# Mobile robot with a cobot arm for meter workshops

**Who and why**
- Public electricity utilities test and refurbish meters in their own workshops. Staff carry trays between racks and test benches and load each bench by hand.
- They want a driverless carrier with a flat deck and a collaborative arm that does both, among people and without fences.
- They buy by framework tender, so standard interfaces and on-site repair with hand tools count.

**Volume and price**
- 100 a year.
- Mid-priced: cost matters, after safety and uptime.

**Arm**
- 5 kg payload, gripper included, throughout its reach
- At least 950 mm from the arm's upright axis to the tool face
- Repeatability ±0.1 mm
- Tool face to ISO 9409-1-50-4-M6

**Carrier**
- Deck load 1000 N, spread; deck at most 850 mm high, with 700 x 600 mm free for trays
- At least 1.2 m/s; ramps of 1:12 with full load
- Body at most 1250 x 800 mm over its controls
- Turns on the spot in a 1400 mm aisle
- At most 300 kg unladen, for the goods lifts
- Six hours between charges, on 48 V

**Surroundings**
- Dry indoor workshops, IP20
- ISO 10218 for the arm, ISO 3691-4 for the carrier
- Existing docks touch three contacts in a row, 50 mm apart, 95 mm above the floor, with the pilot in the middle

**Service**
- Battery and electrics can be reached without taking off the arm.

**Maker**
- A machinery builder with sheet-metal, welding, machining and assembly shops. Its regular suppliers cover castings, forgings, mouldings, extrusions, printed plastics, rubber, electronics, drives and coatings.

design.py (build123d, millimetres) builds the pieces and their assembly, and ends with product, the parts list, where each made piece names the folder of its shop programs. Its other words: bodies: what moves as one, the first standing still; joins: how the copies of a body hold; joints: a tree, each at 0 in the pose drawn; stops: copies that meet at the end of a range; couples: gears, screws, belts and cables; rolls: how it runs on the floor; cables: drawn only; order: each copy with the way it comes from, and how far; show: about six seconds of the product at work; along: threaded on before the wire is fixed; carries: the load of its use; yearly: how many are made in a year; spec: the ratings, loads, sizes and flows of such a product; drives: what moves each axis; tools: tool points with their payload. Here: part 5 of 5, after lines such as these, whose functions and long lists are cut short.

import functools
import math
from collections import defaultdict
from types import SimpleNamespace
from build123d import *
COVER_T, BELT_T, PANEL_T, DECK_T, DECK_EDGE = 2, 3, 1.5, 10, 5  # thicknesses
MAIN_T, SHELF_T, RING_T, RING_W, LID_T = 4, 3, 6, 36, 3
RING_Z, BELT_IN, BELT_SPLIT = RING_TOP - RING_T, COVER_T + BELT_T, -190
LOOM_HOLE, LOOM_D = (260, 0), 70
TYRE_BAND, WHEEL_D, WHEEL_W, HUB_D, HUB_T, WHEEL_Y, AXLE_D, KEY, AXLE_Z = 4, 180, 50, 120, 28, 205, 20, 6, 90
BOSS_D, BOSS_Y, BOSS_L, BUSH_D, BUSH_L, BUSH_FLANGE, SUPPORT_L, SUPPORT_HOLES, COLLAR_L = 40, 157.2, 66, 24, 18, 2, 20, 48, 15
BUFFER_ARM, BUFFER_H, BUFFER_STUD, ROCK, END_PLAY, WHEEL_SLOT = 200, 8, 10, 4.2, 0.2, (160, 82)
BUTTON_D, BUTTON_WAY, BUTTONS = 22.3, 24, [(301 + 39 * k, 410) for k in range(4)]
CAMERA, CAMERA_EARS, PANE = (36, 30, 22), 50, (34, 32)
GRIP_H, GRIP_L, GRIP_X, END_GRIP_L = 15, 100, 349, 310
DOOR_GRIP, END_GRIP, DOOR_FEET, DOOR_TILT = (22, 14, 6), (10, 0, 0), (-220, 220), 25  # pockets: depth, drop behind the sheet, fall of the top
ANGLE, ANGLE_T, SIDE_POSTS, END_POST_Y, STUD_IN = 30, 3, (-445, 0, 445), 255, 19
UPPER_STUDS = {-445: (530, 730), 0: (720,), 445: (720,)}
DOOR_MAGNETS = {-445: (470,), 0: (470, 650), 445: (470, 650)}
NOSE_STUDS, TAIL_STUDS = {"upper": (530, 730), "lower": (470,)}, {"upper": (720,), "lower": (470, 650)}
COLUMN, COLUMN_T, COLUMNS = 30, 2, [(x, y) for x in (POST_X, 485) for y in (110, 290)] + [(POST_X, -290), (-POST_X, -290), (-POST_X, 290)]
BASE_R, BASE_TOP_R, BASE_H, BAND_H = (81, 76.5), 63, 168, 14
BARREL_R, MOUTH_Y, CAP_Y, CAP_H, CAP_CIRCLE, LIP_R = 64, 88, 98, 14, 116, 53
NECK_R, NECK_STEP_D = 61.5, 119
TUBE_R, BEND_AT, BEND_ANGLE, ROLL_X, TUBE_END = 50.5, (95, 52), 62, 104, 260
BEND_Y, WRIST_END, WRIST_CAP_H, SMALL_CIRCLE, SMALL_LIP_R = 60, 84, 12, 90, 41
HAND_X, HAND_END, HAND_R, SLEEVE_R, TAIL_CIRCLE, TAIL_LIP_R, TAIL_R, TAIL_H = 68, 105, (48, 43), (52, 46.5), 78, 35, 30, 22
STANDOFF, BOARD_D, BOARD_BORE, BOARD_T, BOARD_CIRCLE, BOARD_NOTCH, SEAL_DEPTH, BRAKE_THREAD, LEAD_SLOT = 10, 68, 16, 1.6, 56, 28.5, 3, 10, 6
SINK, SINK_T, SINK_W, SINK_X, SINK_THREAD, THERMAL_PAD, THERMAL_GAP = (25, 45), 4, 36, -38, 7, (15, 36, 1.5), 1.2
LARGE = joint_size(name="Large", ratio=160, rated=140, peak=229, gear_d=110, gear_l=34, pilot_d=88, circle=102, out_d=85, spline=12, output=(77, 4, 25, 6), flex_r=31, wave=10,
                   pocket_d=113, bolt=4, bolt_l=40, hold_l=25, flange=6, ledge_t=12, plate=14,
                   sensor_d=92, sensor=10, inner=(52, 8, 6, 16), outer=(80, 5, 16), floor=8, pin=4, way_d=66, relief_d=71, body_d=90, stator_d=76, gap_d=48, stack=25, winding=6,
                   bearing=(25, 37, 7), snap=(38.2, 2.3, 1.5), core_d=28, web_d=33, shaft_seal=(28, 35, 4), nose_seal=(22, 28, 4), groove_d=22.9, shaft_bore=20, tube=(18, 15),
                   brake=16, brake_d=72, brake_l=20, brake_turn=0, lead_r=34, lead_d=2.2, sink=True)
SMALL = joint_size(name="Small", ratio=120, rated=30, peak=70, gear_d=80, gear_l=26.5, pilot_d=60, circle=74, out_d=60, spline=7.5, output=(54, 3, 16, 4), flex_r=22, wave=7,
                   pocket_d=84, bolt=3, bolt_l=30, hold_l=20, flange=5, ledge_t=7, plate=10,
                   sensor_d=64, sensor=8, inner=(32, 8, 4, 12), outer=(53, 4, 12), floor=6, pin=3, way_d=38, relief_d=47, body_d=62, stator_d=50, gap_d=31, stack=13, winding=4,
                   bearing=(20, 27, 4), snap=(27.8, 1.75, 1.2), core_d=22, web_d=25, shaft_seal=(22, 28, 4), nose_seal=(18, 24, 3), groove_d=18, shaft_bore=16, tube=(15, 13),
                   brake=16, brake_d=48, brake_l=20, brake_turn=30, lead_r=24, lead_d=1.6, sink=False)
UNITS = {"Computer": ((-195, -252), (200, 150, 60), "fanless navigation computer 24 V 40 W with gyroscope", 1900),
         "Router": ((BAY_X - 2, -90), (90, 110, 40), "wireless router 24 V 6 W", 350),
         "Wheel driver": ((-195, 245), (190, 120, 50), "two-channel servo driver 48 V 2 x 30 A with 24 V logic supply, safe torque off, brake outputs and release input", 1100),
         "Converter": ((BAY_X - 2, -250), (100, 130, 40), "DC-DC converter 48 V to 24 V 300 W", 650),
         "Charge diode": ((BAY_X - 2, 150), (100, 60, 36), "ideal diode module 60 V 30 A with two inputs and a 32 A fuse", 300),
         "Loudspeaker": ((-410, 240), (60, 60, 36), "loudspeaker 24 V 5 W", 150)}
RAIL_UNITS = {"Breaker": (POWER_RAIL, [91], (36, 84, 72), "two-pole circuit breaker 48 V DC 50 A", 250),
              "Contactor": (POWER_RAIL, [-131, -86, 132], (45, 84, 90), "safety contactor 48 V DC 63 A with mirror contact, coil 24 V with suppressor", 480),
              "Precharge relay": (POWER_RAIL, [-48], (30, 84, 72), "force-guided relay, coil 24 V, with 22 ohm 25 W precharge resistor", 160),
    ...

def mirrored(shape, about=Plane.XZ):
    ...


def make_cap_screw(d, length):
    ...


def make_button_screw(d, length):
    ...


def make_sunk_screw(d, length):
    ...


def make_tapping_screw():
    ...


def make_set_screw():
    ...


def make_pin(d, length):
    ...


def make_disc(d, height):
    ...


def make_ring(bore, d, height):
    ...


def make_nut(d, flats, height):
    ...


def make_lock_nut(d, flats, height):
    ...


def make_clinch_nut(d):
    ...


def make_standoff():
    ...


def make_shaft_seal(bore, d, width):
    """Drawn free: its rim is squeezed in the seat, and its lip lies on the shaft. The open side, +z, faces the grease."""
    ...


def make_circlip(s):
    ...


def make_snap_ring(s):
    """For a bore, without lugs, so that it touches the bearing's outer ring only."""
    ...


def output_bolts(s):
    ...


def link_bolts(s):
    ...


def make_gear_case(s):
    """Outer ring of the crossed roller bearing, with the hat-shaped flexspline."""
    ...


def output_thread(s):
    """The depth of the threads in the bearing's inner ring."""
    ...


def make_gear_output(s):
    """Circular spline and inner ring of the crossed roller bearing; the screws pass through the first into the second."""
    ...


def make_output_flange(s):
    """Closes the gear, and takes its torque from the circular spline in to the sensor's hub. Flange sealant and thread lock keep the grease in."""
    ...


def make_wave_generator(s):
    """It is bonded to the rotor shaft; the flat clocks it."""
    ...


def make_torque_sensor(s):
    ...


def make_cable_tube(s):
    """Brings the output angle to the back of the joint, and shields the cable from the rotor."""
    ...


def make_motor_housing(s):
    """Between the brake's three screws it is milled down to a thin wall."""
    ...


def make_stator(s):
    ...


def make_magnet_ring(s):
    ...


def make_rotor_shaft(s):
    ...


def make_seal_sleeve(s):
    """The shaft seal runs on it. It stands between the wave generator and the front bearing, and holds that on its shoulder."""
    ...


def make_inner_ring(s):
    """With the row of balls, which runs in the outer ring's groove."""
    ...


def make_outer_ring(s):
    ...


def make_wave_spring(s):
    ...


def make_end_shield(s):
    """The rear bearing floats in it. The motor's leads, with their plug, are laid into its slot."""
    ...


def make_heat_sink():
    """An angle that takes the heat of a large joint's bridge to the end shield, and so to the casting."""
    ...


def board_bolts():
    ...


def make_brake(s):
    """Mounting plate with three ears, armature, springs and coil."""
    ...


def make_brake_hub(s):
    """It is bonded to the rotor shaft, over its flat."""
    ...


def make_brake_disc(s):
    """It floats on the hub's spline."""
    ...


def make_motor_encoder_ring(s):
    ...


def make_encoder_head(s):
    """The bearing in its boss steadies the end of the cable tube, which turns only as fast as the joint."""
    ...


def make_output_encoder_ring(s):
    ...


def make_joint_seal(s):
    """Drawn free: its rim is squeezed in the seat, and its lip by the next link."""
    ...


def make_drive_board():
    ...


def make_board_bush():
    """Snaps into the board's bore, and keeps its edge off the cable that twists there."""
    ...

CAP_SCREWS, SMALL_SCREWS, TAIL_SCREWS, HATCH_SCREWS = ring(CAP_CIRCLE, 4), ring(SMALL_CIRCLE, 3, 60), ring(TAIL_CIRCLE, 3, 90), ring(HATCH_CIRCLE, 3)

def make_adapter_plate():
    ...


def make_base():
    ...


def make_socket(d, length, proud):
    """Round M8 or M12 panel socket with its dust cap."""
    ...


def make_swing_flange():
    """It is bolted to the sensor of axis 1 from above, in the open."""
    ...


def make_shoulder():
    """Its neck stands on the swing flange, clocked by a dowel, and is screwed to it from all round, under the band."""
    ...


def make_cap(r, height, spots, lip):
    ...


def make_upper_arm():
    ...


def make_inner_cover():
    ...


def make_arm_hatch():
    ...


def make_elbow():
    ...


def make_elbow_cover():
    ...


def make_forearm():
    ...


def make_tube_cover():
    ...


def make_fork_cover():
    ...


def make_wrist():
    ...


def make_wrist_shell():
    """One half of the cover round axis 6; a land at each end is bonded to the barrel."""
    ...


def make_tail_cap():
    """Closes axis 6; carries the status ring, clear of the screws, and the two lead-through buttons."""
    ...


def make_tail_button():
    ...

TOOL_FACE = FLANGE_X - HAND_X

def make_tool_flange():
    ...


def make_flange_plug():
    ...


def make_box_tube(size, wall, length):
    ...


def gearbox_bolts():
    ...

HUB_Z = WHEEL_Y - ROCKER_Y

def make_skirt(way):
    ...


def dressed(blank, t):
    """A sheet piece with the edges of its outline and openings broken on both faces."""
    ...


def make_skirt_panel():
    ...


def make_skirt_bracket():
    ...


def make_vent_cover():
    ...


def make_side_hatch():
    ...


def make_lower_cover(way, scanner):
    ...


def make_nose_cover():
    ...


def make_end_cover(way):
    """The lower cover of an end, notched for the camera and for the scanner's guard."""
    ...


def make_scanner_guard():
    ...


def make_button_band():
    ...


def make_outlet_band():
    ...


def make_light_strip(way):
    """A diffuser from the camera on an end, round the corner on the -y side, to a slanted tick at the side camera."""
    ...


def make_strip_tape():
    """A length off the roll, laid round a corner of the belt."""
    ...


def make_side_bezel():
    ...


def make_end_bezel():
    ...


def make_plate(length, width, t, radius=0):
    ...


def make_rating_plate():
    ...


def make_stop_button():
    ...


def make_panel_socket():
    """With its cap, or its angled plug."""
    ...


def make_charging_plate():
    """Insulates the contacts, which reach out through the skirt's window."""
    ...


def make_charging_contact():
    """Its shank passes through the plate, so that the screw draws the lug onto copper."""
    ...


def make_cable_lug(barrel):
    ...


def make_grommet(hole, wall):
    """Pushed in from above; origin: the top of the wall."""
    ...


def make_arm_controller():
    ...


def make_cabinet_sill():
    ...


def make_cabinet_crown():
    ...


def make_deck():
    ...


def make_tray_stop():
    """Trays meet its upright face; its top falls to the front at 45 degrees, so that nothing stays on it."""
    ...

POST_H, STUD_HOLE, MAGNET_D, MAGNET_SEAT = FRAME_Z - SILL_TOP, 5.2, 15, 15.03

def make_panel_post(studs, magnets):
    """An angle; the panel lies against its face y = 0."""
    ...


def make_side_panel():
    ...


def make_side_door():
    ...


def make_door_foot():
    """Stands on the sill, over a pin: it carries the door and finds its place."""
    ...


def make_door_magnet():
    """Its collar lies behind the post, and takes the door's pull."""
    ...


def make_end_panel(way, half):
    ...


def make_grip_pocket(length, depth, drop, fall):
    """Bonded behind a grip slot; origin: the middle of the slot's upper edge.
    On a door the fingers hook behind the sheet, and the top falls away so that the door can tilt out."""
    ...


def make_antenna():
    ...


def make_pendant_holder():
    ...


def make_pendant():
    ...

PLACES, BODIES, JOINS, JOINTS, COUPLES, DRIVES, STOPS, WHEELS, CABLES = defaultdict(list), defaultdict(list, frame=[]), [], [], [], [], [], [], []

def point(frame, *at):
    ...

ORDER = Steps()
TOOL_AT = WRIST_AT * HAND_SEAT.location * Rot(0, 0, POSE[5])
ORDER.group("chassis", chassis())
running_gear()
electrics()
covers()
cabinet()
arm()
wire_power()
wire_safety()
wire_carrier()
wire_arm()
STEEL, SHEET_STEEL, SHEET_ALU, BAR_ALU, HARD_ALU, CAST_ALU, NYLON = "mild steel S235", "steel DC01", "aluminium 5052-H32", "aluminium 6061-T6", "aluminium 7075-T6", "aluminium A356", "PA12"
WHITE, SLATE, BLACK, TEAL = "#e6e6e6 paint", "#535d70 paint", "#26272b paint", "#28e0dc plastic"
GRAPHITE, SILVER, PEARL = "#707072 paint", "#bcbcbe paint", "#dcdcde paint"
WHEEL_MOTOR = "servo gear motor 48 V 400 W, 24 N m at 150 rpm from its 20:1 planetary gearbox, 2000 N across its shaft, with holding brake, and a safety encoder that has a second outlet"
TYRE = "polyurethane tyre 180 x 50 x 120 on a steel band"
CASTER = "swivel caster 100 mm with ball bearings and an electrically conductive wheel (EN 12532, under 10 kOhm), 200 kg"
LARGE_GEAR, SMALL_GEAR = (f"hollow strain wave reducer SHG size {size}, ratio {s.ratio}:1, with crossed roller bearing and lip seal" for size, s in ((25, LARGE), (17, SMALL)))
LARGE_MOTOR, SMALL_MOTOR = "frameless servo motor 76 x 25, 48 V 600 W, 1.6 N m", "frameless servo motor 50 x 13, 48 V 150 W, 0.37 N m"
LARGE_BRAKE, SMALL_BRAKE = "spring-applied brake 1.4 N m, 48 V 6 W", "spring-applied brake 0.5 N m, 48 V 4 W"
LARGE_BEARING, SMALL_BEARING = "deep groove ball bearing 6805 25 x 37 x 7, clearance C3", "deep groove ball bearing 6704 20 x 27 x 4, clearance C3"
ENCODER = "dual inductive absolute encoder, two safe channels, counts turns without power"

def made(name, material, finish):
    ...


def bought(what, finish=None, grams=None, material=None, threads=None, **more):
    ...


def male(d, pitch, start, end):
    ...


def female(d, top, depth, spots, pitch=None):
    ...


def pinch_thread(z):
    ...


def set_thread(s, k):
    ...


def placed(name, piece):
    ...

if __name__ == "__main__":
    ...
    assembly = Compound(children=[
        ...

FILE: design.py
        *placed("Charging socket", make_panel_socket()),  # Charging socket
        *placed("Pendant socket", make_panel_socket()),  # Pendant socket
        *placed("Stop button", make_stop_button()),  # Stop button
        *placed("Stop plate", make_ring(BUTTON_D, 60, 1.5)),  # Stop plate
        *placed("Button nut", make_nut(22, 27, 3)),  # Button nut
        *placed("Antenna", make_antenna()),  # Antenna
        *placed("Antenna nut", make_nut(16, 20, 3)),  # Antenna nut
        *placed("Arm controller", make_arm_controller()),  # Arm controller
        *placed("Loom grommet", make_grommet(LOOM_D, LID_T)),  # Loom grommet
        *placed("Charging plate", make_charging_plate()),  # Charging plate
        *placed("Cable lug", make_cable_lug(8)),  # Cable lug
        *placed("Pilot lug", make_cable_lug(4)),  # Pilot lug
        *placed("Charging contact", make_charging_contact()),  # Charging contact
        *placed("Front skirt", dressed(make_skirt(-1), PANEL_T)),  # Front skirt
        *placed("Rear skirt", dressed(make_skirt(1), PANEL_T)),  # Rear skirt
        *placed("Skirt panel", dressed(make_skirt_panel(), PANEL_T)),  # Skirt panel
        *placed("Skirt bracket", make_skirt_bracket()),  # Skirt bracket
        *placed("Nose cover", dressed(make_nose_cover(), COVER_T)),  # Nose cover
        *placed("Front cover", dressed(make_end_cover(-1), COVER_T)),  # Front cover
        *placed("Rear cover", dressed(make_end_cover(1), COVER_T)),  # Rear cover
        *placed("Button band", dressed(make_button_band(), COVER_T)),  # Button band
        *placed("Outlet band", dressed(make_outlet_band(), COVER_T)),  # Outlet band
        *placed("Scanner guard", dressed(make_scanner_guard(), COVER_T)),  # Scanner guard
        *placed("Vent cover", dressed(make_vent_cover(), COVER_T)),  # Vent cover
        *placed("Side hatch", dressed(make_side_hatch(), COVER_T)),  # Side hatch
        *placed("Right front cover", dressed(make_lower_cover(-1, True), COVER_T)),  # Right front cover
        *placed("Left front cover", dressed(make_lower_cover(-1, False), COVER_T)),  # Left front cover
        *placed("Right rear cover", dressed(make_lower_cover(1, False), COVER_T)),  # Right rear cover
        *placed("Left rear cover", dressed(make_lower_cover(1, True), COVER_T)),  # Left rear cover
        *placed("Right front light strip", make_light_strip(-1)),  # Right front light strip
        *placed("Left front light strip", mirrored(make_light_strip(-1))),  # Left front light strip
        *placed("Right rear light strip", make_light_strip(1)),  # Right rear light strip
        *placed("Left rear light strip", mirrored(make_light_strip(1))),  # Left rear light strip
        *placed("Right bezel", make_side_bezel()),  # Right bezel
        *placed("Left bezel", mirrored(make_side_bezel())),  # Left bezel
        *placed("End bezel", make_end_bezel()),  # End bezel
        *placed("Camera window", make_plate(*PANE, 2)),  # Camera window
        *placed("Rating plate", make_rating_plate()),  # Rating plate
        *placed("Cabinet sill", make_cabinet_sill()),  # Cabinet sill
        *placed("Cabinet crown", make_cabinet_crown()),  # Cabinet crown
        *placed("Column", make_box_tube(COLUMN, COLUMN_T, POST_H)),  # Column
        *placed("Front post", make_panel_post(UPPER_STUDS[SIDE_POSTS[0]], DOOR_MAGNETS[SIDE_POSTS[0]])),  # Front post
        *placed("Door post", make_panel_post(UPPER_STUDS[0], DOOR_MAGNETS[0])),  # Door post
        *placed("Nose post", make_panel_post(sum(NOSE_STUDS.values(), ()), ())),  # Nose post
        *placed("Tail post", make_panel_post(sum(TAIL_STUDS.values(), ()), ())),  # Tail post
        *placed("Nose upper panel", dressed(make_end_panel(-1, "upper"), PANEL_T)),  # Nose upper panel
        *placed("Nose lower panel", dressed(make_end_panel(-1, "lower"), PANEL_T)),  # Nose lower panel
        *placed("Tail upper panel", dressed(make_end_panel(1, "upper"), PANEL_T)),  # Tail upper panel
        *placed("Tail lower panel", dressed(make_end_panel(1, "lower"), PANEL_T)),  # Tail lower panel
        *placed("Side panel", dressed(make_side_panel(), PANEL_T)),  # Side panel
        *placed("Side door", dressed(make_side_door(), PANEL_T)),  # Side door
        *placed("Door foot", make_door_foot()),  # Door foot
        *placed("Door grip", make_grip_pocket(GRIP_L, *DOOR_GRIP)),  # Door grip
        *placed("End grip", make_grip_pocket(END_GRIP_L, *END_GRIP)),  # End grip
        *placed("Deck", make_deck()),  # Deck
        *placed("Tray stop", dressed(make_tray_stop(), COVER_T)),  # Tray stop
        *placed("Door magnet", make_door_magnet()),  # Door magnet
        *placed("Pendant holder", make_pendant_holder()),  # Pendant holder
        *placed("Teach pendant", make_pendant()),  # Teach pendant
        *placed("Adapter plate", make_adapter_plate()),  # Adapter plate
        *placed("Base", make_base()),  # Base
        *placed("Shoulder", make_shoulder()),  # Shoulder
        *placed("Upper arm", make_upper_arm()),  # Upper arm
        *placed("Elbow", make_elbow()),  # Elbow
        *placed("Forearm", make_forearm()),  # Forearm
        *placed("Wrist", make_wrist()),  # Wrist
        *placed("Swing flange", make_swing_flange()),  # Swing flange
        *placed("Tool flange", make_tool_flange()),  # Tool flange
        *placed("Joint cap", make_cap(BARREL_R - 0.4, CAP_H, CAP_SCREWS, LIP_R)),  # Joint cap
        *placed("Wrist cap", make_cap(TUBE_R - 1, WRIST_CAP_H, SMALL_SCREWS, SMALL_LIP_R)),  # Wrist cap
        *placed("Inner cover", make_inner_cover()),  # Inner cover
        *placed("Arm hatch", make_arm_hatch()),  # Arm hatch
        *placed("Elbow cover", make_elbow_cover()),  # Elbow cover
        *placed("Tube cover", make_tube_cover()),  # Tube cover
        *placed("Fork cover", make_fork_cover()),  # Fork cover
        *placed("Left wrist shell", make_wrist_shell()),  # Left wrist shell
        *placed("Right wrist shell", mirrored(make_wrist_shell())),  # Right wrist shell
        *placed("Tail cap", make_tail_cap()),  # Tail cap
        *placed("Joint band", make_ring(NECK_STEP_D - 2.5, 2 * BASE_TOP_R, BAND_H)),  # Joint band
        *placed("Flange plug", make_flange_plug()),  # Flange plug
        *placed("Base socket", make_socket(12, 14, 12)),  # Base socket
        *placed("Tool socket", make_socket(8, 6, 8)),  # Tool socket
        *placed("Tail button", make_tail_button()),  # Tail button
        *placed("Status ring", make_ring(2 * TAIL_R + 0.2, 2 * TAIL_R + 10, 6)),  # Status ring
        *placed("Drive board", make_drive_board()),  # Drive board
        *placed("Board bush", make_board_bush()),  # Board bush
        *placed("Standoff", make_standoff()),  # Standoff
        *placed("Heat sink", make_heat_sink()),  # Heat sink
        *placed("Thermal pad", make_plate(*THERMAL_PAD)),  # Thermal pad
        *placed("Large motor housing", make_motor_housing(LARGE)),  # Large motor housing
        *placed("Large end shield", make_end_shield(LARGE)),  # Large end shield
        *placed("Large rotor shaft", make_rotor_shaft(LARGE)),  # Large rotor shaft
        *placed("Large cable tube", make_cable_tube(LARGE)),  # Large cable tube
        *placed("Large output flange", make_output_flange(LARGE)),  # Large output flange
        *placed("Large seal sleeve", make_seal_sleeve(LARGE)),  # Large seal sleeve
        *placed("Large gear case", make_gear_case(LARGE)),  # Large gear case
        *placed("Large gear output", make_gear_output(LARGE)),  # Large gear output
        *placed("Large wave generator", make_wave_generator(LARGE)),  # Large wave generator
        *placed("Large motor stator", make_stator(LARGE)),  # Large motor stator
        *placed("Large motor rotor", make_magnet_ring(LARGE)),  # Large motor rotor
        *placed("Large brake", make_brake(LARGE)),  # Large brake
        *placed("Large brake hub", make_brake_hub(LARGE)),  # Large brake hub
        *placed("Large brake disc", make_brake_disc(LARGE)),  # Large brake disc
        *placed("Large torque sensor", make_torque_sensor(LARGE)),  # Large torque sensor
        *placed("Large bearing inner ring", make_inner_ring(LARGE)),  # Large bearing inner ring
        *placed("Large bearing outer ring", make_outer_ring(LARGE)),  # Large bearing outer ring
        *placed("Large wave spring", make_wave_spring(LARGE)),  # Large wave spring
        *placed("Large motor encoder ring", make_motor_encoder_ring(LARGE)),  # Large motor encoder ring
        *placed("Large encoder head", make_encoder_head(LARGE)),  # Large encoder head
        *placed("Large output encoder ring", make_output_encoder_ring(LARGE)),  # Large output encoder ring
        *placed("Large joint seal", make_joint_seal(LARGE)),  # Large joint seal
        *placed("Large shaft seal", make_shaft_seal(*LARGE.shaft_seal)),  # Large shaft seal
        *placed("Large nose seal", make_shaft_seal(*LARGE.nose_seal)),  # Large nose seal
        *placed("Large snap ring", make_snap_ring(LARGE)),  # Large snap ring
        *placed("Large circlip", make_circlip(LARGE)),  # Large circlip
        *placed("Small motor housing", make_motor_housing(SMALL)),  # Small motor housing
        *placed("Small end shield", make_end_shield(SMALL)),  # Small end shield
        *placed("Small rotor shaft", make_rotor_shaft(SMALL)),  # Small rotor shaft
        *placed("Small cable tube", make_cable_tube(SMALL)),  # Small cable tube
        *placed("Small output flange", make_output_flange(SMALL)),  # Small output flange
        *placed("Small seal sleeve", make_seal_sleeve(SMALL)),  # Small seal sleeve
        *placed("Small gear case", make_gear_case(SMALL)),  # Small gear case
        *placed("Small gear output", make_gear_output(SMALL)),  # Small gear output
        *placed("Small wave generator", make_wave_generator(SMALL)),  # Small wave generator
        *placed("Small motor stator", make_stator(SMALL)),  # Small motor stator
        *placed("Small motor rotor", make_magnet_ring(SMALL)),  # Small motor rotor
        *placed("Small brake", make_brake(SMALL)),  # Small brake
        *placed("Small brake hub", make_brake_hub(SMALL)),  # Small brake hub
        *placed("Small brake disc", make_brake_disc(SMALL)),  # Small brake disc
        *placed("Small torque sensor", make_torque_sensor(SMALL)),  # Small torque sensor
        *placed("Small bearing inner ring", make_inner_ring(SMALL)),  # Small bearing inner ring
        *placed("Small bearing outer ring", make_outer_ring(SMALL)),  # Small bearing outer ring
        *placed("Small wave spring", make_wave_spring(SMALL)),  # Small wave spring
        *placed("Small motor encoder ring", make_motor_encoder_ring(SMALL)),  # Small motor encoder ring
        *placed("Small encoder head", make_encoder_head(SMALL)),  # Small encoder head
        *placed("Small output encoder ring", make_output_encoder_ring(SMALL)),  # Small output encoder ring
        *placed("Small joint seal", make_joint_seal(SMALL)),  # Small joint seal
        *placed("Small shaft seal", make_shaft_seal(*SMALL.shaft_seal)),  # Small shaft seal
        *placed("Small nose seal", make_shaft_seal(*SMALL.nose_seal)),  # Small nose seal
        *placed("Small snap ring", make_snap_ring(SMALL)),  # Small snap ring
        *placed("Small circlip", make_circlip(SMALL)),  # Small circlip
        *placed("Strip tape", make_strip_tape()),  # Strip tape
        *placed("Cover screw", make_button_screw(3, 5)),  # Cover screw
        *placed("Arm cover screw", make_cap_screw(3, 10)),  # Arm cover screw
        *placed("Liner screw", make_button_screw(3, 5)),  # Liner screw
        *placed("Skirt screw", make_button_screw(4, 10)),  # Skirt screw
        *placed("Deck screw", make_sunk_screw(5, 16)),  # Deck screw
        *placed("Tapping screw", make_tapping_screw()),  # Tapping screw
        *placed("Stud", make_disc(4, 12)),  # Stud
        *placed("Fan stud", make_disc(4, 25)),  # Fan stud
        *placed("Nut M4", make_nut(4, 7, 3.2)),  # Nut M4
        *placed("Lock nut M6", make_lock_nut(6, 10, 7)),  # Lock nut M6
        *placed("Washer M6", make_ring(6.4, 12, 1.6)),  # Washer M6
        *placed("Clinch nut M4", make_clinch_nut(4)),  # Clinch nut M4
        *placed("Clinch nut M5", make_clinch_nut(5)),  # Clinch nut M5
        *placed("Clinch nut M6", make_clinch_nut(6)),  # Clinch nut M6
        *placed("Button screw M4x6", make_button_screw(4, 6)),  # Button screw M4x6
        *placed("Button screw M4x8", make_button_screw(4, 8)),  # Button screw M4x8
        *placed("Button screw M4x12", make_button_screw(4, 12)),  # Button screw M4x12
        *placed("Cap screw M3x6", make_cap_screw(3, 6)),  # Cap screw M3x6
        *placed("Cap screw M3x16", make_cap_screw(3, 16)),  # Cap screw M3x16
        *placed("Cap screw M3x20", make_cap_screw(3, 20)),  # Cap screw M3x20
        *placed("Cap screw M3x25", make_cap_screw(3, 25)),  # Cap screw M3x25
        *placed("Cap screw M3x30", make_cap_screw(3, 30)),  # Cap screw M3x30
        *placed("Cap screw M4x12", make_cap_screw(4, 12)),  # Cap screw M4x12
        *placed("Cap screw M4x20", make_cap_screw(4, 20)),  # Cap screw M4x20
        *placed("Cap screw M4x25", make_cap_screw(4, 25)),  # Cap screw M4x25
        *placed("Cap screw M4x40", make_cap_screw(4, 40)),  # Cap screw M4x40
        *placed("Cap screw M5x10", make_cap_screw(5, 10)),  # Cap screw M5x10
        *placed("Cap screw M5x16", make_cap_screw(5, 16)),  # Cap screw M5x16
        *placed("Cap screw M6x10", make_cap_screw(6, 10)),  # Cap screw M6x10
        *placed("Cap screw M6x12", make_cap_screw(6, 12)),  # Cap screw M6x12
        *placed("Cap screw M6x16", make_cap_screw(6, 16)),  # Cap screw M6x16
        *placed("Cap screw M6x20", make_cap_screw(6, 20)),  # Cap screw M6x20
        *placed("Cap screw M6x25", make_cap_screw(6, 25)),  # Cap screw M6x25
        *placed("Cap screw M6x30", make_cap_screw(6, 30)),  # Cap screw M6x30
        *placed("Cap screw M8x12", make_cap_screw(8, 12)),  # Cap screw M8x12
        *placed("Cap screw M10x25", make_cap_screw(10, 25)),  # Cap screw M10x25
        *placed("Dowel 3x10", make_pin(3, 10)),  # Dowel 3x10
        *placed("Dowel 4x10", make_pin(4, 10)),  # Dowel 4x10
        *placed("Dowel 6x10", make_pin(6, 10)),  # Dowel 6x10
        *placed("Dowel 6x16", make_pin(6, 16)),  # Dowel 6x16
        *placed("Sunk screw M3x10", make_sunk_screw(3, 10)),  # Sunk screw M3x10
        *placed("Sunk screw M4x12", make_sunk_screw(4, 12)),  # Sunk screw M4x12
        *placed("Set screw M3x4", make_set_screw()),  # Set screw M3x4
    ])

product = {
    "name": "Mobile manipulator: autonomous mobile robot with a six-axis collaborative arm",
    "yearly": 100,
    "pieces": {
        # Chassis
        "Keel": made("Keel", STEEL, SLATE),
        "Battery mount": made("Battery mount", STEEL, SLATE),
        "Battery clip": made("Battery clip", STEEL, SLATE),
        "Battery guide": made("Battery guide", STEEL, SLATE),
        "Battery bar": made("Battery bar", STEEL, SLATE),
        "Loom rail": made("Loom rail", STEEL, SLATE),
        "Bulkhead": made("Bulkhead", STEEL, SLATE),
        "Charging bracket": made("Charging bracket", STEEL, SLATE),
        "Outrigger": made("Outrigger", STEEL, SLATE),
        "Caster pad": made("Caster pad", STEEL, SLATE),
        "Main plate": made("Main plate", STEEL, SLATE),
        "Post": made("Post", STEEL, SLATE),
        "Liner post": made("Liner post", STEEL, SLATE),
        "Shelf": made("Shelf", STEEL, SLATE),
        "Top ring": made("Top ring", STEEL, SLATE),
        "Front belt": made("Front belt", STEEL, SLATE),
        "Rear belt": made("Rear belt", STEEL, SLATE),
        "Rocker": made("Rocker", STEEL, SLATE),
        "Caster beam": made("Caster beam", STEEL, SLATE),
        "Pivot boss": made("Pivot boss", STEEL, SLATE),
        "Top plate": made("Top plate", SHEET_ALU, "aluminium"),
        "Service lid": made("Service lid", SHEET_ALU, "aluminium"),
        "Slot liner": made("Slot liner", SHEET_ALU, BLACK),
        # Running gear
        "Pivot shaft": made("Pivot shaft", "hardened shaft steel", "steel"),
        "Wheel hub": made("Wheel hub", BAR_ALU, "aluminium"),
        "Pivot bush": bought("flanged sintered bronze bush 20 x 24 x 20, flange 28 x 2", "bronze", 25, "bronze"),
        "Shaft support": bought("flanged slit shaft clamp SHF20", "aluminium", 55, "aluminium", pinch_thread(SUPPORT_L - COLLAR_L / 2)),
        "Shaft collar": bought("slit clamp collar 20 x 40 x 15", "blackened steel", 95, "steel", pinch_thread(COLLAR_L / 2)),
        "Buffer": bought("rubber buffer 15 x 8 with M4 x 10 stud", "black rubber", 5, "rubber", male(4, 0.7, BUFFER_STUD, 0)),
        "Wheel motor": bought(WHEEL_MOTOR, BLACK, 3400, "aluminium", female(6, 0, 14, gearbox_bolts())),
        "Wheel motor shaft": bought(WHEEL_MOTOR, "steel", 450, "steel", female(6, HUB_Z + HUB_T - 1, 16, [(0, 0)])),
        "Tyre": bought(TYRE, "dark grey rubber", 750, "TPU"),
        "Tyre band": bought(TYRE, "steel", 610, "steel"),
        "Wheel washer": bought("shaft end washer 6.6 x 32 x 3", "zinc steel", 18, "steel"),
        "Caster plate": bought(CASTER, "zinc steel", 330, "steel"),
        "Caster fork": bought(CASTER, "zinc steel", 380, "steel"),
        "Caster wheel": bought(CASTER, "dark grey plastic", 300, "PA6"),
        # Electrics
        "Battery": bought("lithium iron phosphate battery 48 V 60 Ah with protection board, thermistor, fuse, and plugs for load, charge and bus", "dark grey paint", 26000, "steel"),
        "Computer": bought(UNITS["Computer"][2], "dark grey paint", UNITS["Computer"][3], "aluminium"),
        "Router": bought(UNITS["Router"][2], "dark grey paint", UNITS["Router"][3], "aluminium"),
        "Wheel driver": bought(UNITS["Wheel driver"][2], "dark grey paint", UNITS["Wheel driver"][3], "aluminium"),
        "Converter": bought(UNITS["Converter"][2], "dark grey paint", UNITS["Converter"][3], "aluminium"),
        "Charge diode": bought(UNITS["Charge diode"][2], "dark grey paint", UNITS["Charge diode"][3], "aluminium"),
        "Loudspeaker": bought(UNITS["Loudspeaker"][2], "dark grey paint", UNITS["Loudspeaker"][3], "aluminium"),
        "Rail": bought("top-hat rail EN 60715 35 x 7.5", "zinc steel", 115, "steel"),
        "Breaker": bought(RAIL_UNITS["Breaker"][3] + ", with rail clip", "light grey plastic", RAIL_UNITS["Breaker"][4], "PA6"),
        "Contactor": bought(RAIL_UNITS["Contactor"][3] + ", with rail clip", "grey plastic", RAIL_UNITS["Contactor"][4], "PA6"),
        "Precharge relay": bought(RAIL_UNITS["Precharge relay"][3] + ", with rail clip", "grey plastic", RAIL_UNITS["Precharge relay"][4], "PA6"),
        "Distribution block": bought(RAIL_UNITS["Distribution block"][3] + ", with rail clip", "light grey plastic", RAIL_UNITS["Distribution block"][4], "PA6"),
        "Safety controller": bought(RAIL_UNITS["Safety controller"][3] + ", with rail clip", "yellow plastic", RAIL_UNITS["Safety controller"][4], "PA6"),
        "Terminal block": bought(RAIL_UNITS["Terminal block"][3] + ", with rail clip", "light grey plastic", RAIL_UNITS["Terminal block"][4], "PA6"),
        "Network switch": bought(RAIL_UNITS["Network switch"][3] + ", with rail clip", "dark grey plastic", RAIL_UNITS["Network switch"][4], "PA6"),
        "Arm fuse holder": bought(RAIL_UNITS["Arm fuse holder"][3] + ", with rail clip", "light grey plastic", RAIL_UNITS["Arm fuse holder"][4], "PA6"),
        "Isolator": bought("two-pole battery isolator switch 48 V 63 A, panel mount 22 mm", "#c42f38 plastic", 180, "PA6", male(22, 1, 5, -BELT_IN)),
        "Interface board": made("Interface board", "FR4", "green"),
        "Safety scanner": bought("safety laser scanner 275 degrees, 24 V 4 W", "black plastic", 670, "PC"),
        "Fan": bought("fan 50 x 50 x 15, 24 V 2 W", "black plastic", 30, "PBT"),
        "Light bar": bought("LED bar 24 V 2 W, 230 long, self-adhesive", "white plastic", 25, "PC"),
        "Camera": bought("depth camera module, USB 5 V 2 W", "black plastic", 45, "aluminium"),
        "Push button": bought("push button 22 mm, 24 V", "#e8e8ea plastic", 25, "PC", male(22, 1, 0, -16)),
        "Release button": bought("push button 22 mm, 24 V, two make contacts, hold to run", "#26272b plastic", 25, "PC", male(22, 1, 0, -16)),
        "Charging socket": bought("charging socket 48 V 20 A with cap, panel mount 22 mm", "black plastic", 40, "PA6", male(22, 1, 0, -16)),
        "Pendant socket": bought("12-pole panel socket 22 mm, 24 V, with its angled plug", "nickel", 70, "brass", male(22, 1, 0, -16)),
        "Stop button": bought("emergency stop button 40 mm, twist to release, two break contacts", "#c42f38 plastic", 60, "PA6", male(22, 1, 0, -16)),
        "Stop plate": bought("legend plate 60 mm for a stop button", "#dcc81e plastic", 5, "ABS"),
        "Button nut": bought("panel nut M22 x 1", "nickel", 4, "brass", female(22, 3, 3, [(0, 0)], 1)),
        "Antenna": bought("wireless puck antenna 2.4 and 5 GHz", "white plastic", 40, "ASA", male(16, 1, 0, -14)),
        "Antenna nut": bought("panel nut M16 x 1", "nickel", 3, "brass", female(16, 3, 3, [(0, 0)], 1)),
        "Arm controller": bought("robot controller 48 V DC 750 W, 1500 W peak, with fans, separate supply inputs for itself and for the arm's logic, brake release input and protected 24 V 2 A tool supply", "light grey paint", 16000, "steel"),
        "Loom grommet": bought("open grommet for a 70 mm hole", "black rubber", 10, "rubber EPDM"),
        "Charging plate": made("Charging plate", NYLON, "black plastic"),
        "Cable lug": bought("angled tubular cable lug 10 mm2 for M5", "tin", 6, "copper"),
        "Pilot lug": bought("angled ring terminal 0.5 mm2 for M5", "tin", 3, "copper"),
        "Charging contact": made("Charging contact", "copper", "nickel"),
        # Covers
        "Front skirt": made("Front skirt", SHEET_STEEL, SLATE),
        "Rear skirt": made("Rear skirt", SHEET_STEEL, SLATE),
        "Skirt panel": made("Skirt panel", SHEET_STEEL, WHITE),
        "Skirt bracket": made("Skirt bracket", SHEET_STEEL, SLATE),
        "Nose cover": made("Nose cover", SHEET_ALU, WHITE),
        "Front cover": made("Front cover", SHEET_ALU, WHITE),
        "Rear cover": made("Rear cover", SHEET_ALU, WHITE),
        "Button band": made("Button band", SHEET_ALU, SLATE),
        "Outlet band": made("Outlet band", SHEET_ALU, WHITE),
        "Scanner guard": made("Scanner guard", SHEET_ALU, SLATE),
        "Vent cover": made("Vent cover", SHEET_ALU, WHITE),
        "Side hatch": made("Side hatch", SHEET_ALU, WHITE),
        "Right front cover": made("Right front cover", SHEET_ALU, WHITE),
        "Left front cover": made("Left front cover", SHEET_ALU, WHITE),
        "Right rear cover": made("Right rear cover", SHEET_ALU, WHITE),
        "Left rear cover": made("Left rear cover", SHEET_ALU, WHITE),
        "Right front light strip": made("Right front light strip", "acrylic", TEAL),
        "Left front light strip": made("Left front light strip", "acrylic", TEAL),
        "Right rear light strip": made("Right rear light strip", "acrylic", TEAL),
        "Left rear light strip": made("Left rear light strip", "acrylic", TEAL),
        "Right bezel": made("Right bezel", NYLON, SLATE),
        "Left bezel": made("Left bezel", NYLON, SLATE),
        "End bezel": made("End bezel", NYLON, SLATE),
        "Camera window": made("Camera window", "acrylic", "black plastic"),
        "Rating plate": made("Rating plate", SHEET_ALU, "aluminium"),
        # Cabinet
        "Cabinet sill": made("Cabinet sill", STEEL, BLACK),
        "Cabinet crown": made("Cabinet crown", STEEL, BLACK),
        "Column": made("Column", STEEL, BLACK),
        "Front post": made("Front post", STEEL, BLACK),
        "Door post": made("Door post", STEEL, BLACK),
        "Nose post": made("Nose post", STEEL, BLACK),
        "Tail post": made("Tail post", STEEL, BLACK),
        "Nose upper panel": made("Nose upper panel", SHEET_STEEL, WHITE),
        "Nose lower panel": made("Nose lower panel", SHEET_STEEL, WHITE),
        "Tail upper panel": made("Tail upper panel", SHEET_STEEL, WHITE),
        "Tail lower panel": made("Tail lower panel", SHEET_STEEL, WHITE),
        "Side panel": made("Side panel", SHEET_STEEL, WHITE),
        "Side door": made("Side door", SHEET_STEEL, WHITE),
        "Door foot": made("Door foot", SHEET_STEEL, WHITE),
        "Door grip": made("Door grip", NYLON, "black plastic"),
        "End grip": made("End grip", NYLON, "grey plastic"),
        "Deck": made("Deck", BAR_ALU, WHITE),
        "Tray stop": made("Tray stop", SHEET_ALU, SLATE),
        "Door magnet": bought("neodymium pot magnet 15 x 4.5 with an 18 mm collar, 30 N", "nickel", 6, "steel"),
        "Pendant holder": made("Pendant holder", NYLON, "#2b2b2d plastic"),
        "Teach pendant": bought("teach pendant 24 V with touch screen, joystick, enabling switch and stop button, on 2.5 m of cable", "#3c3c3e plastic", 1400, "PC-ABS"),
        # Arm
        "Adapter plate": made("Adapter plate", BAR_ALU, GRAPHITE),
        "Base": made("Base", CAST_ALU, GRAPHITE),
        "Shoulder": made("Shoulder", CAST_ALU, SILVER),
        "Upper arm": made("Upper arm", CAST_ALU, GRAPHITE),
        "Elbow": made("Elbow", CAST_ALU, SILVER),
        "Forearm": made("Forearm", CAST_ALU, GRAPHITE),
        "Wrist": made("Wrist", CAST_ALU, SILVER),
        "Swing flange": made("Swing flange", BAR_ALU, "aluminium"),
        "Tool flange": made("Tool flange", BAR_ALU, "#59595b anodised aluminium"),
        "Joint cap": made("Joint cap", NYLON, PEARL),
        "Wrist cap": made("Wrist cap", NYLON, SILVER),
        "Inner cover": made("Inner cover", NYLON, GRAPHITE),
        "Arm hatch": made("Arm hatch", NYLON, GRAPHITE),
        "Elbow cover": made("Elbow cover", NYLON, PEARL),
        "Tube cover": made("Tube cover", NYLON, GRAPHITE),
        "Fork cover": made("Fork cover", NYLON, GRAPHITE),
        "Left wrist shell": made("Left wrist shell", NYLON, GRAPHITE),
        "Right wrist shell": made("Right wrist shell", NYLON, GRAPHITE),
        "Tail cap": made("Tail cap", NYLON, GRAPHITE),
        "Joint band": bought("silicone sealing band 116.5 x 126 x 14", "#5c5c5e rubber", 22, "silicone"),
        "Flange plug": bought("sealing plug 24 mm", "dark grey rubber", 3, "rubber"),
        "Base socket": bought("M12 panel socket with dust cap", "dark grey plastic", 15, "brass", male(12, 1, 0, -14)),
        "Tool socket": bought("M8 panel socket 24 V 3 A for tool supply or tool bus, with dust cap", "nickel", 6, "brass", male(8, 1, 0, -6)),
        "Tail button": bought("push button 12 mm, 12 V 50 mA", "light grey plastic", 4, "PA6"),
        "Status ring": bought("LED status ring 12 V 1 W", "white plastic", 12, "PC"),
        "Drive board": made("Drive board", "FR4", "green"),
        "Board bush": bought("nylon snap bush for a 16 mm hole", "black plastic", 0.2, "PA6"),
        "Standoff": bought("hexagon standoff M3 x 10, male and female", "brass", 1.5, "brass", male(3, 0.5, 0, -6) + female(3, STANDOFF, 6, [(0, 0)])),
        "Heat sink": made("Heat sink", "aluminium 6063-T6", "aluminium"),
        "Thermal pad": bought("silicone gap pad 15 x 36 x 1.5, 5 W/mK, self-adhesive", "light grey rubber", 2, "silicone"),
        # Large joints
        "Large motor housing": made("Large motor housing", BAR_ALU, "aluminium"),
        "Large end shield": made("Large end shield", BAR_ALU, "aluminium"),
        "Large rotor shaft": made("Large rotor shaft", "steel C45", "steel"),
        "Large cable tube": made("Large cable tube", BAR_ALU, "aluminium"),

        "Large output flange": made("Large output flange", HARD_ALU, "aluminium"),
        "Large seal sleeve": made("Large seal sleeve", "bearing steel 100Cr6", "steel"),
        "Large gear case": bought(LARGE_GEAR, "steel", 640, "steel"),
        "Large gear output": bought(LARGE_GEAR, "steel", 510, "steel", female(LARGE.output[1], -LARGE.ring, output_thread(LARGE), output_bolts(LARGE))),
        "Large wave generator": bought(LARGE_GEAR, "steel", 160, "steel"),
        "Large motor stator": bought(LARGE_MOTOR, "copper", 560, "steel"),
        "Large motor rotor": bought(LARGE_MOTOR, "nickel", 190, "steel"),
        "Large brake": bought(LARGE_BRAKE, "blackened steel", 290, "steel", female(3, 7 - LARGE.back, 7, board_bolts())),
        "Large brake hub": bought(LARGE_BRAKE, "steel", 20, "steel"),
        "Large brake disc": bought(LARGE_BRAKE, "steel", 30, "steel"),
        "Large torque sensor": bought("joint torque sensor 250 N m, 92 mm, two channels", "steel", 420, "steel", female(LARGE.outer[1], LARGE.sensor, LARGE.sensor + 1, link_bolts(LARGE))),
        "Large bearing inner ring": bought(LARGE_BEARING, "steel", material="bearing steel 100Cr6"),
        "Large bearing outer ring": bought(LARGE_BEARING, "steel", material="bearing steel 100Cr6"),
        "Large wave spring": bought("wave washer for a 37 mm bearing, three waves, 0.3 thick, 2.5 high when free", "blackened steel", 2, "spring steel", flexible=True),
        "Large motor encoder ring": bought(f"{ENCODER}: motor scale on a {LARGE.hub} mm hub", "blackened steel", 26, "steel", set_thread(LARGE, 0)),
        "Large encoder head": bought(f"{ENCODER}: head with its bearing for a {LARGE.tube[0]} mm tube, 3.3 V 0.5 W", "green", 18, "FR4"),
        "Large output encoder ring": bought(f"{ENCODER}: output scale on a {LARGE.tube[0]} mm hub", "blackened steel", 23, "steel", set_thread(LARGE, 1)),
        "Large joint seal": bought("axial lip seal NBR 118 mm", "black rubber", 4, "rubber NBR"),
        "Large shaft seal": bought("rotary shaft seal G 28x35x4, NBR", "black rubber", 4, "rubber NBR"),
        "Large nose seal": bought("rotary shaft seal G 22x28x4, NBR", "black rubber", 2, "rubber NBR"),
        "Large snap ring": bought("snap ring for a bore SB 37, 2.3 x 1.5", "blackened steel", 2.9, "spring steel", flexible=True),
        "Large circlip": bought("circlip DIN 471 24 x 1.2", "blackened steel", 1.5, "spring steel", flexible=True),
        # Small joints
        "Small motor housing": made("Small motor housing", BAR_ALU, "aluminium"),
        "Small end shield": made("Small end shield", BAR_ALU, "aluminium"),
        "Small rotor shaft": made("Small rotor shaft", "steel C45", "steel"),
        "Small cable tube": made("Small cable tube", BAR_ALU, "aluminium"),
        "Small output flange": made("Small output flange", HARD_ALU, "aluminium"),
        "Small seal sleeve": made("Small seal sleeve", "bearing steel 100Cr6", "steel"),
        "Small gear case": bought(SMALL_GEAR, "steel", 310, "steel"),
        "Small gear output": bought(SMALL_GEAR, "steel", 195, "steel", female(SMALL.output[1], -SMALL.ring, output_thread(SMALL), output_bolts(SMALL))),
        "Small wave generator": bought(SMALL_GEAR, "steel", 65, "steel"),
        "Small motor stator": bought(SMALL_MOTOR, "copper", 145, "steel"),
        "Small motor rotor": bought(SMALL_MOTOR, "nickel", 41, "steel"),
        "Small brake": bought(SMALL_BRAKE, "blackened steel", 150, "steel", female(3, 7 - SMALL.back, 7, board_bolts())),
        "Small brake hub": bought(SMALL_BRAKE, "steel", 15, "steel"),
        "Small brake disc": bought(SMALL_BRAKE, "steel", 10, "steel"),
        "Small torque sensor": bought("joint torque sensor 80 N m, 64 mm, two channels", "steel", 150, "steel", female(SMALL.outer[1], SMALL.sensor, SMALL.sensor + 1, link_bolts(SMALL))),
        "Small bearing inner ring": bought(SMALL_BEARING, "steel", 2, "bearing steel 100Cr6"),
        "Small bearing outer ring": bought(SMALL_BEARING, "steel", 4, "bearing steel 100Cr6"),
        "Small wave spring": bought("wave washer for a 27 mm bearing, three waves, 0.3 thick, 1.8 high when free", "blackened steel", 1, "spring steel", flexible=True),
        "Small motor encoder ring": bought(f"{ENCODER}: motor scale on a {SMALL.hub} mm hub", "blackened steel", 22, "steel", set_thread(SMALL, 0)),
        "Small encoder head": bought(f"{ENCODER}: head with its bearing for a {SMALL.tube[0]} mm tube, 3.3 V 0.5 W", "green", 16, "FR4"),
        "Small output encoder ring": bought(f"{ENCODER}: output scale on a {SMALL.tube[0]} mm hub", "blackened steel", 19, "steel", set_thread(SMALL, 1)),
        "Small joint seal": bought("axial lip seal NBR 89 mm", "black rubber", 3, "rubber NBR"),
        "Small shaft seal": bought("rotary shaft seal G 22x28x4, NBR", "black rubber", 2, "rubber NBR"),
        "Small nose seal": bought("rotary shaft seal G 18x24x3, NBR", "black rubber", 1, "rubber NBR"),
        "Small snap ring": bought("snap ring for a bore SB 27, 1.75 x 1.2", "blackened steel", 1.3, "spring steel", flexible=True),
        "Small circlip": bought("circlip DIN 471 19 x 1.2", "blackened steel", 1.2, "spring steel", flexible=True),
        # Fasteners
        "Strip tape": bought("clear double-sided acrylic foam tape 9 x 0.5", "clear", 3, "foam"),
        "Cover screw": bought("ISO7380 M3x5", finish="light grey paint"),
        "Arm cover screw": bought("ISO4762 M3x10", finish="blackened steel"),
        "Liner screw": bought("ISO7380 M3x5", finish="blackened steel"),
        "Skirt screw": bought("ISO7380 M4x10", finish=SLATE),
        "Deck screw": bought("ISO10642 M5x16"),
        "Tapping screw": bought("TAPPING 2.9x9.5"),
        "Stud": bought("STUD M4x12", finish=WHITE),
        "Fan stud": bought("STUD M4x25"),
        "Nut M4": bought("ISO4032 M4"),
        "Lock nut M6": bought("ISO7040 M6"),
        "Washer M6": bought("ISO7089 M6"),
        "Clinch nut M4": bought("CLINCH M4"),
        "Clinch nut M5": bought("CLINCH M5"),
        "Clinch nut M6": bought("CLINCH M6"),
        "Button screw M4x6": bought("ISO7380 M4x6"),
        "Button screw M4x8": bought("ISO7380 M4x8"),
        "Button screw M4x12": bought("ISO7380 M4x12"),
        "Cap screw M3x6": bought("ISO4762 M3x6"),
        "Cap screw M3x16": bought("ISO4762 M3x16"),
        "Cap screw M3x20": bought("ISO4762 M3x20"),
        "Cap screw M3x25": bought("ISO4762 M3x25"),
        "Cap screw M3x30": bought("ISO4762 M3x30"),
        "Cap screw M4x12": bought("ISO4762 M4x12"),
        "Cap screw M4x20": bought("ISO4762 M4x20"),
        "Cap screw M4x25": bought("ISO4762 M4x25"),
        "Cap screw M4x40": bought("ISO4762 M4x40"),
        "Cap screw M5x10": bought("ISO4762 M5x10"),
        "Cap screw M5x16": bought("ISO4762 M5x16"),
        "Cap screw M6x10": bought("ISO4762 M6x10"),
        "Cap screw M6x12": bought("ISO4762 M6x12"),
        "Cap screw M6x16": bought("ISO4762 M6x16"),
        "Cap screw M6x20": bought("ISO4762 M6x20"),
        "Cap screw M6x25": bought("ISO4762 M6x25"),
        "Cap screw M6x30": bought("ISO4762 M6x30"),
        "Cap screw M8x12": bought("ISO4762 M8x12"),
        "Cap screw M10x25": bought("ISO4762 M10x25"),
        "Dowel 3x10": bought("ISO2338 3x10"),
        "Dowel 4x10": bought("ISO2338 4x10"),
        "Dowel 6x10": bought("ISO2338 6x10"),
        "Dowel 6x16": bought("ISO2338 6x16"),
        "Sunk screw M3x10": bought("ISO10642 M3x10"),
        "Sunk screw M4x12": bought("ISO10642 M4x12"),
        "Set screw M3x4": bought("ISO4026 M3x4"),
    },
    "bodies": dict(BODIES),
    "joins": JOINS,
    "joints": sorted(JOINTS, key=lambda joint: not joint["name"].startswith("axis")),
    "stops": STOPS,
    "couples": COUPLES,
    "drives": DRIVES,
    "rolls": {"along": [1, 0, 0], "wheels": WHEELS},
    "tools": [{"on": "Tool flange-1", "at": point(TOOL_AT, 0, 0, TOOL_FACE), "payload_kg": 5}],
    "carries": [{"on": ["Deck-1"], "newtons": 1000}],
    "cables": CABLES,
    "order": ORDER,
    "show": [{"move": {"roll": -350}, "seconds": 1.2},
             {"move": {"axis 1": -80, "axis 2": 35, "axis 3": -30, "axis 4": 18, "axis 5": 88}, "seconds": 1.5},
             {"move": {"axis 6": 260, "axis 2": 45}, "seconds": 1},
             {"move": {"axis 1": 35, "axis 2": 22, "axis 3": -20, "axis 4": 18, "axis 5": 88, "axis 6": -30}, "seconds": 1.5},
             {"move": {"axis 1": 0, "axis 2": 0, "axis 3": 0, "axis 4": 0, "axis 5": 0, "axis 6": 0, "roll": 0}, "seconds": 1.5}],
    "spec": {"grams": 240000,
             "mates": [["Tool flange-1", "PCD 50"]], "volts": 48, "watts": 420, "run_hours": 6, "ip": 20},
}
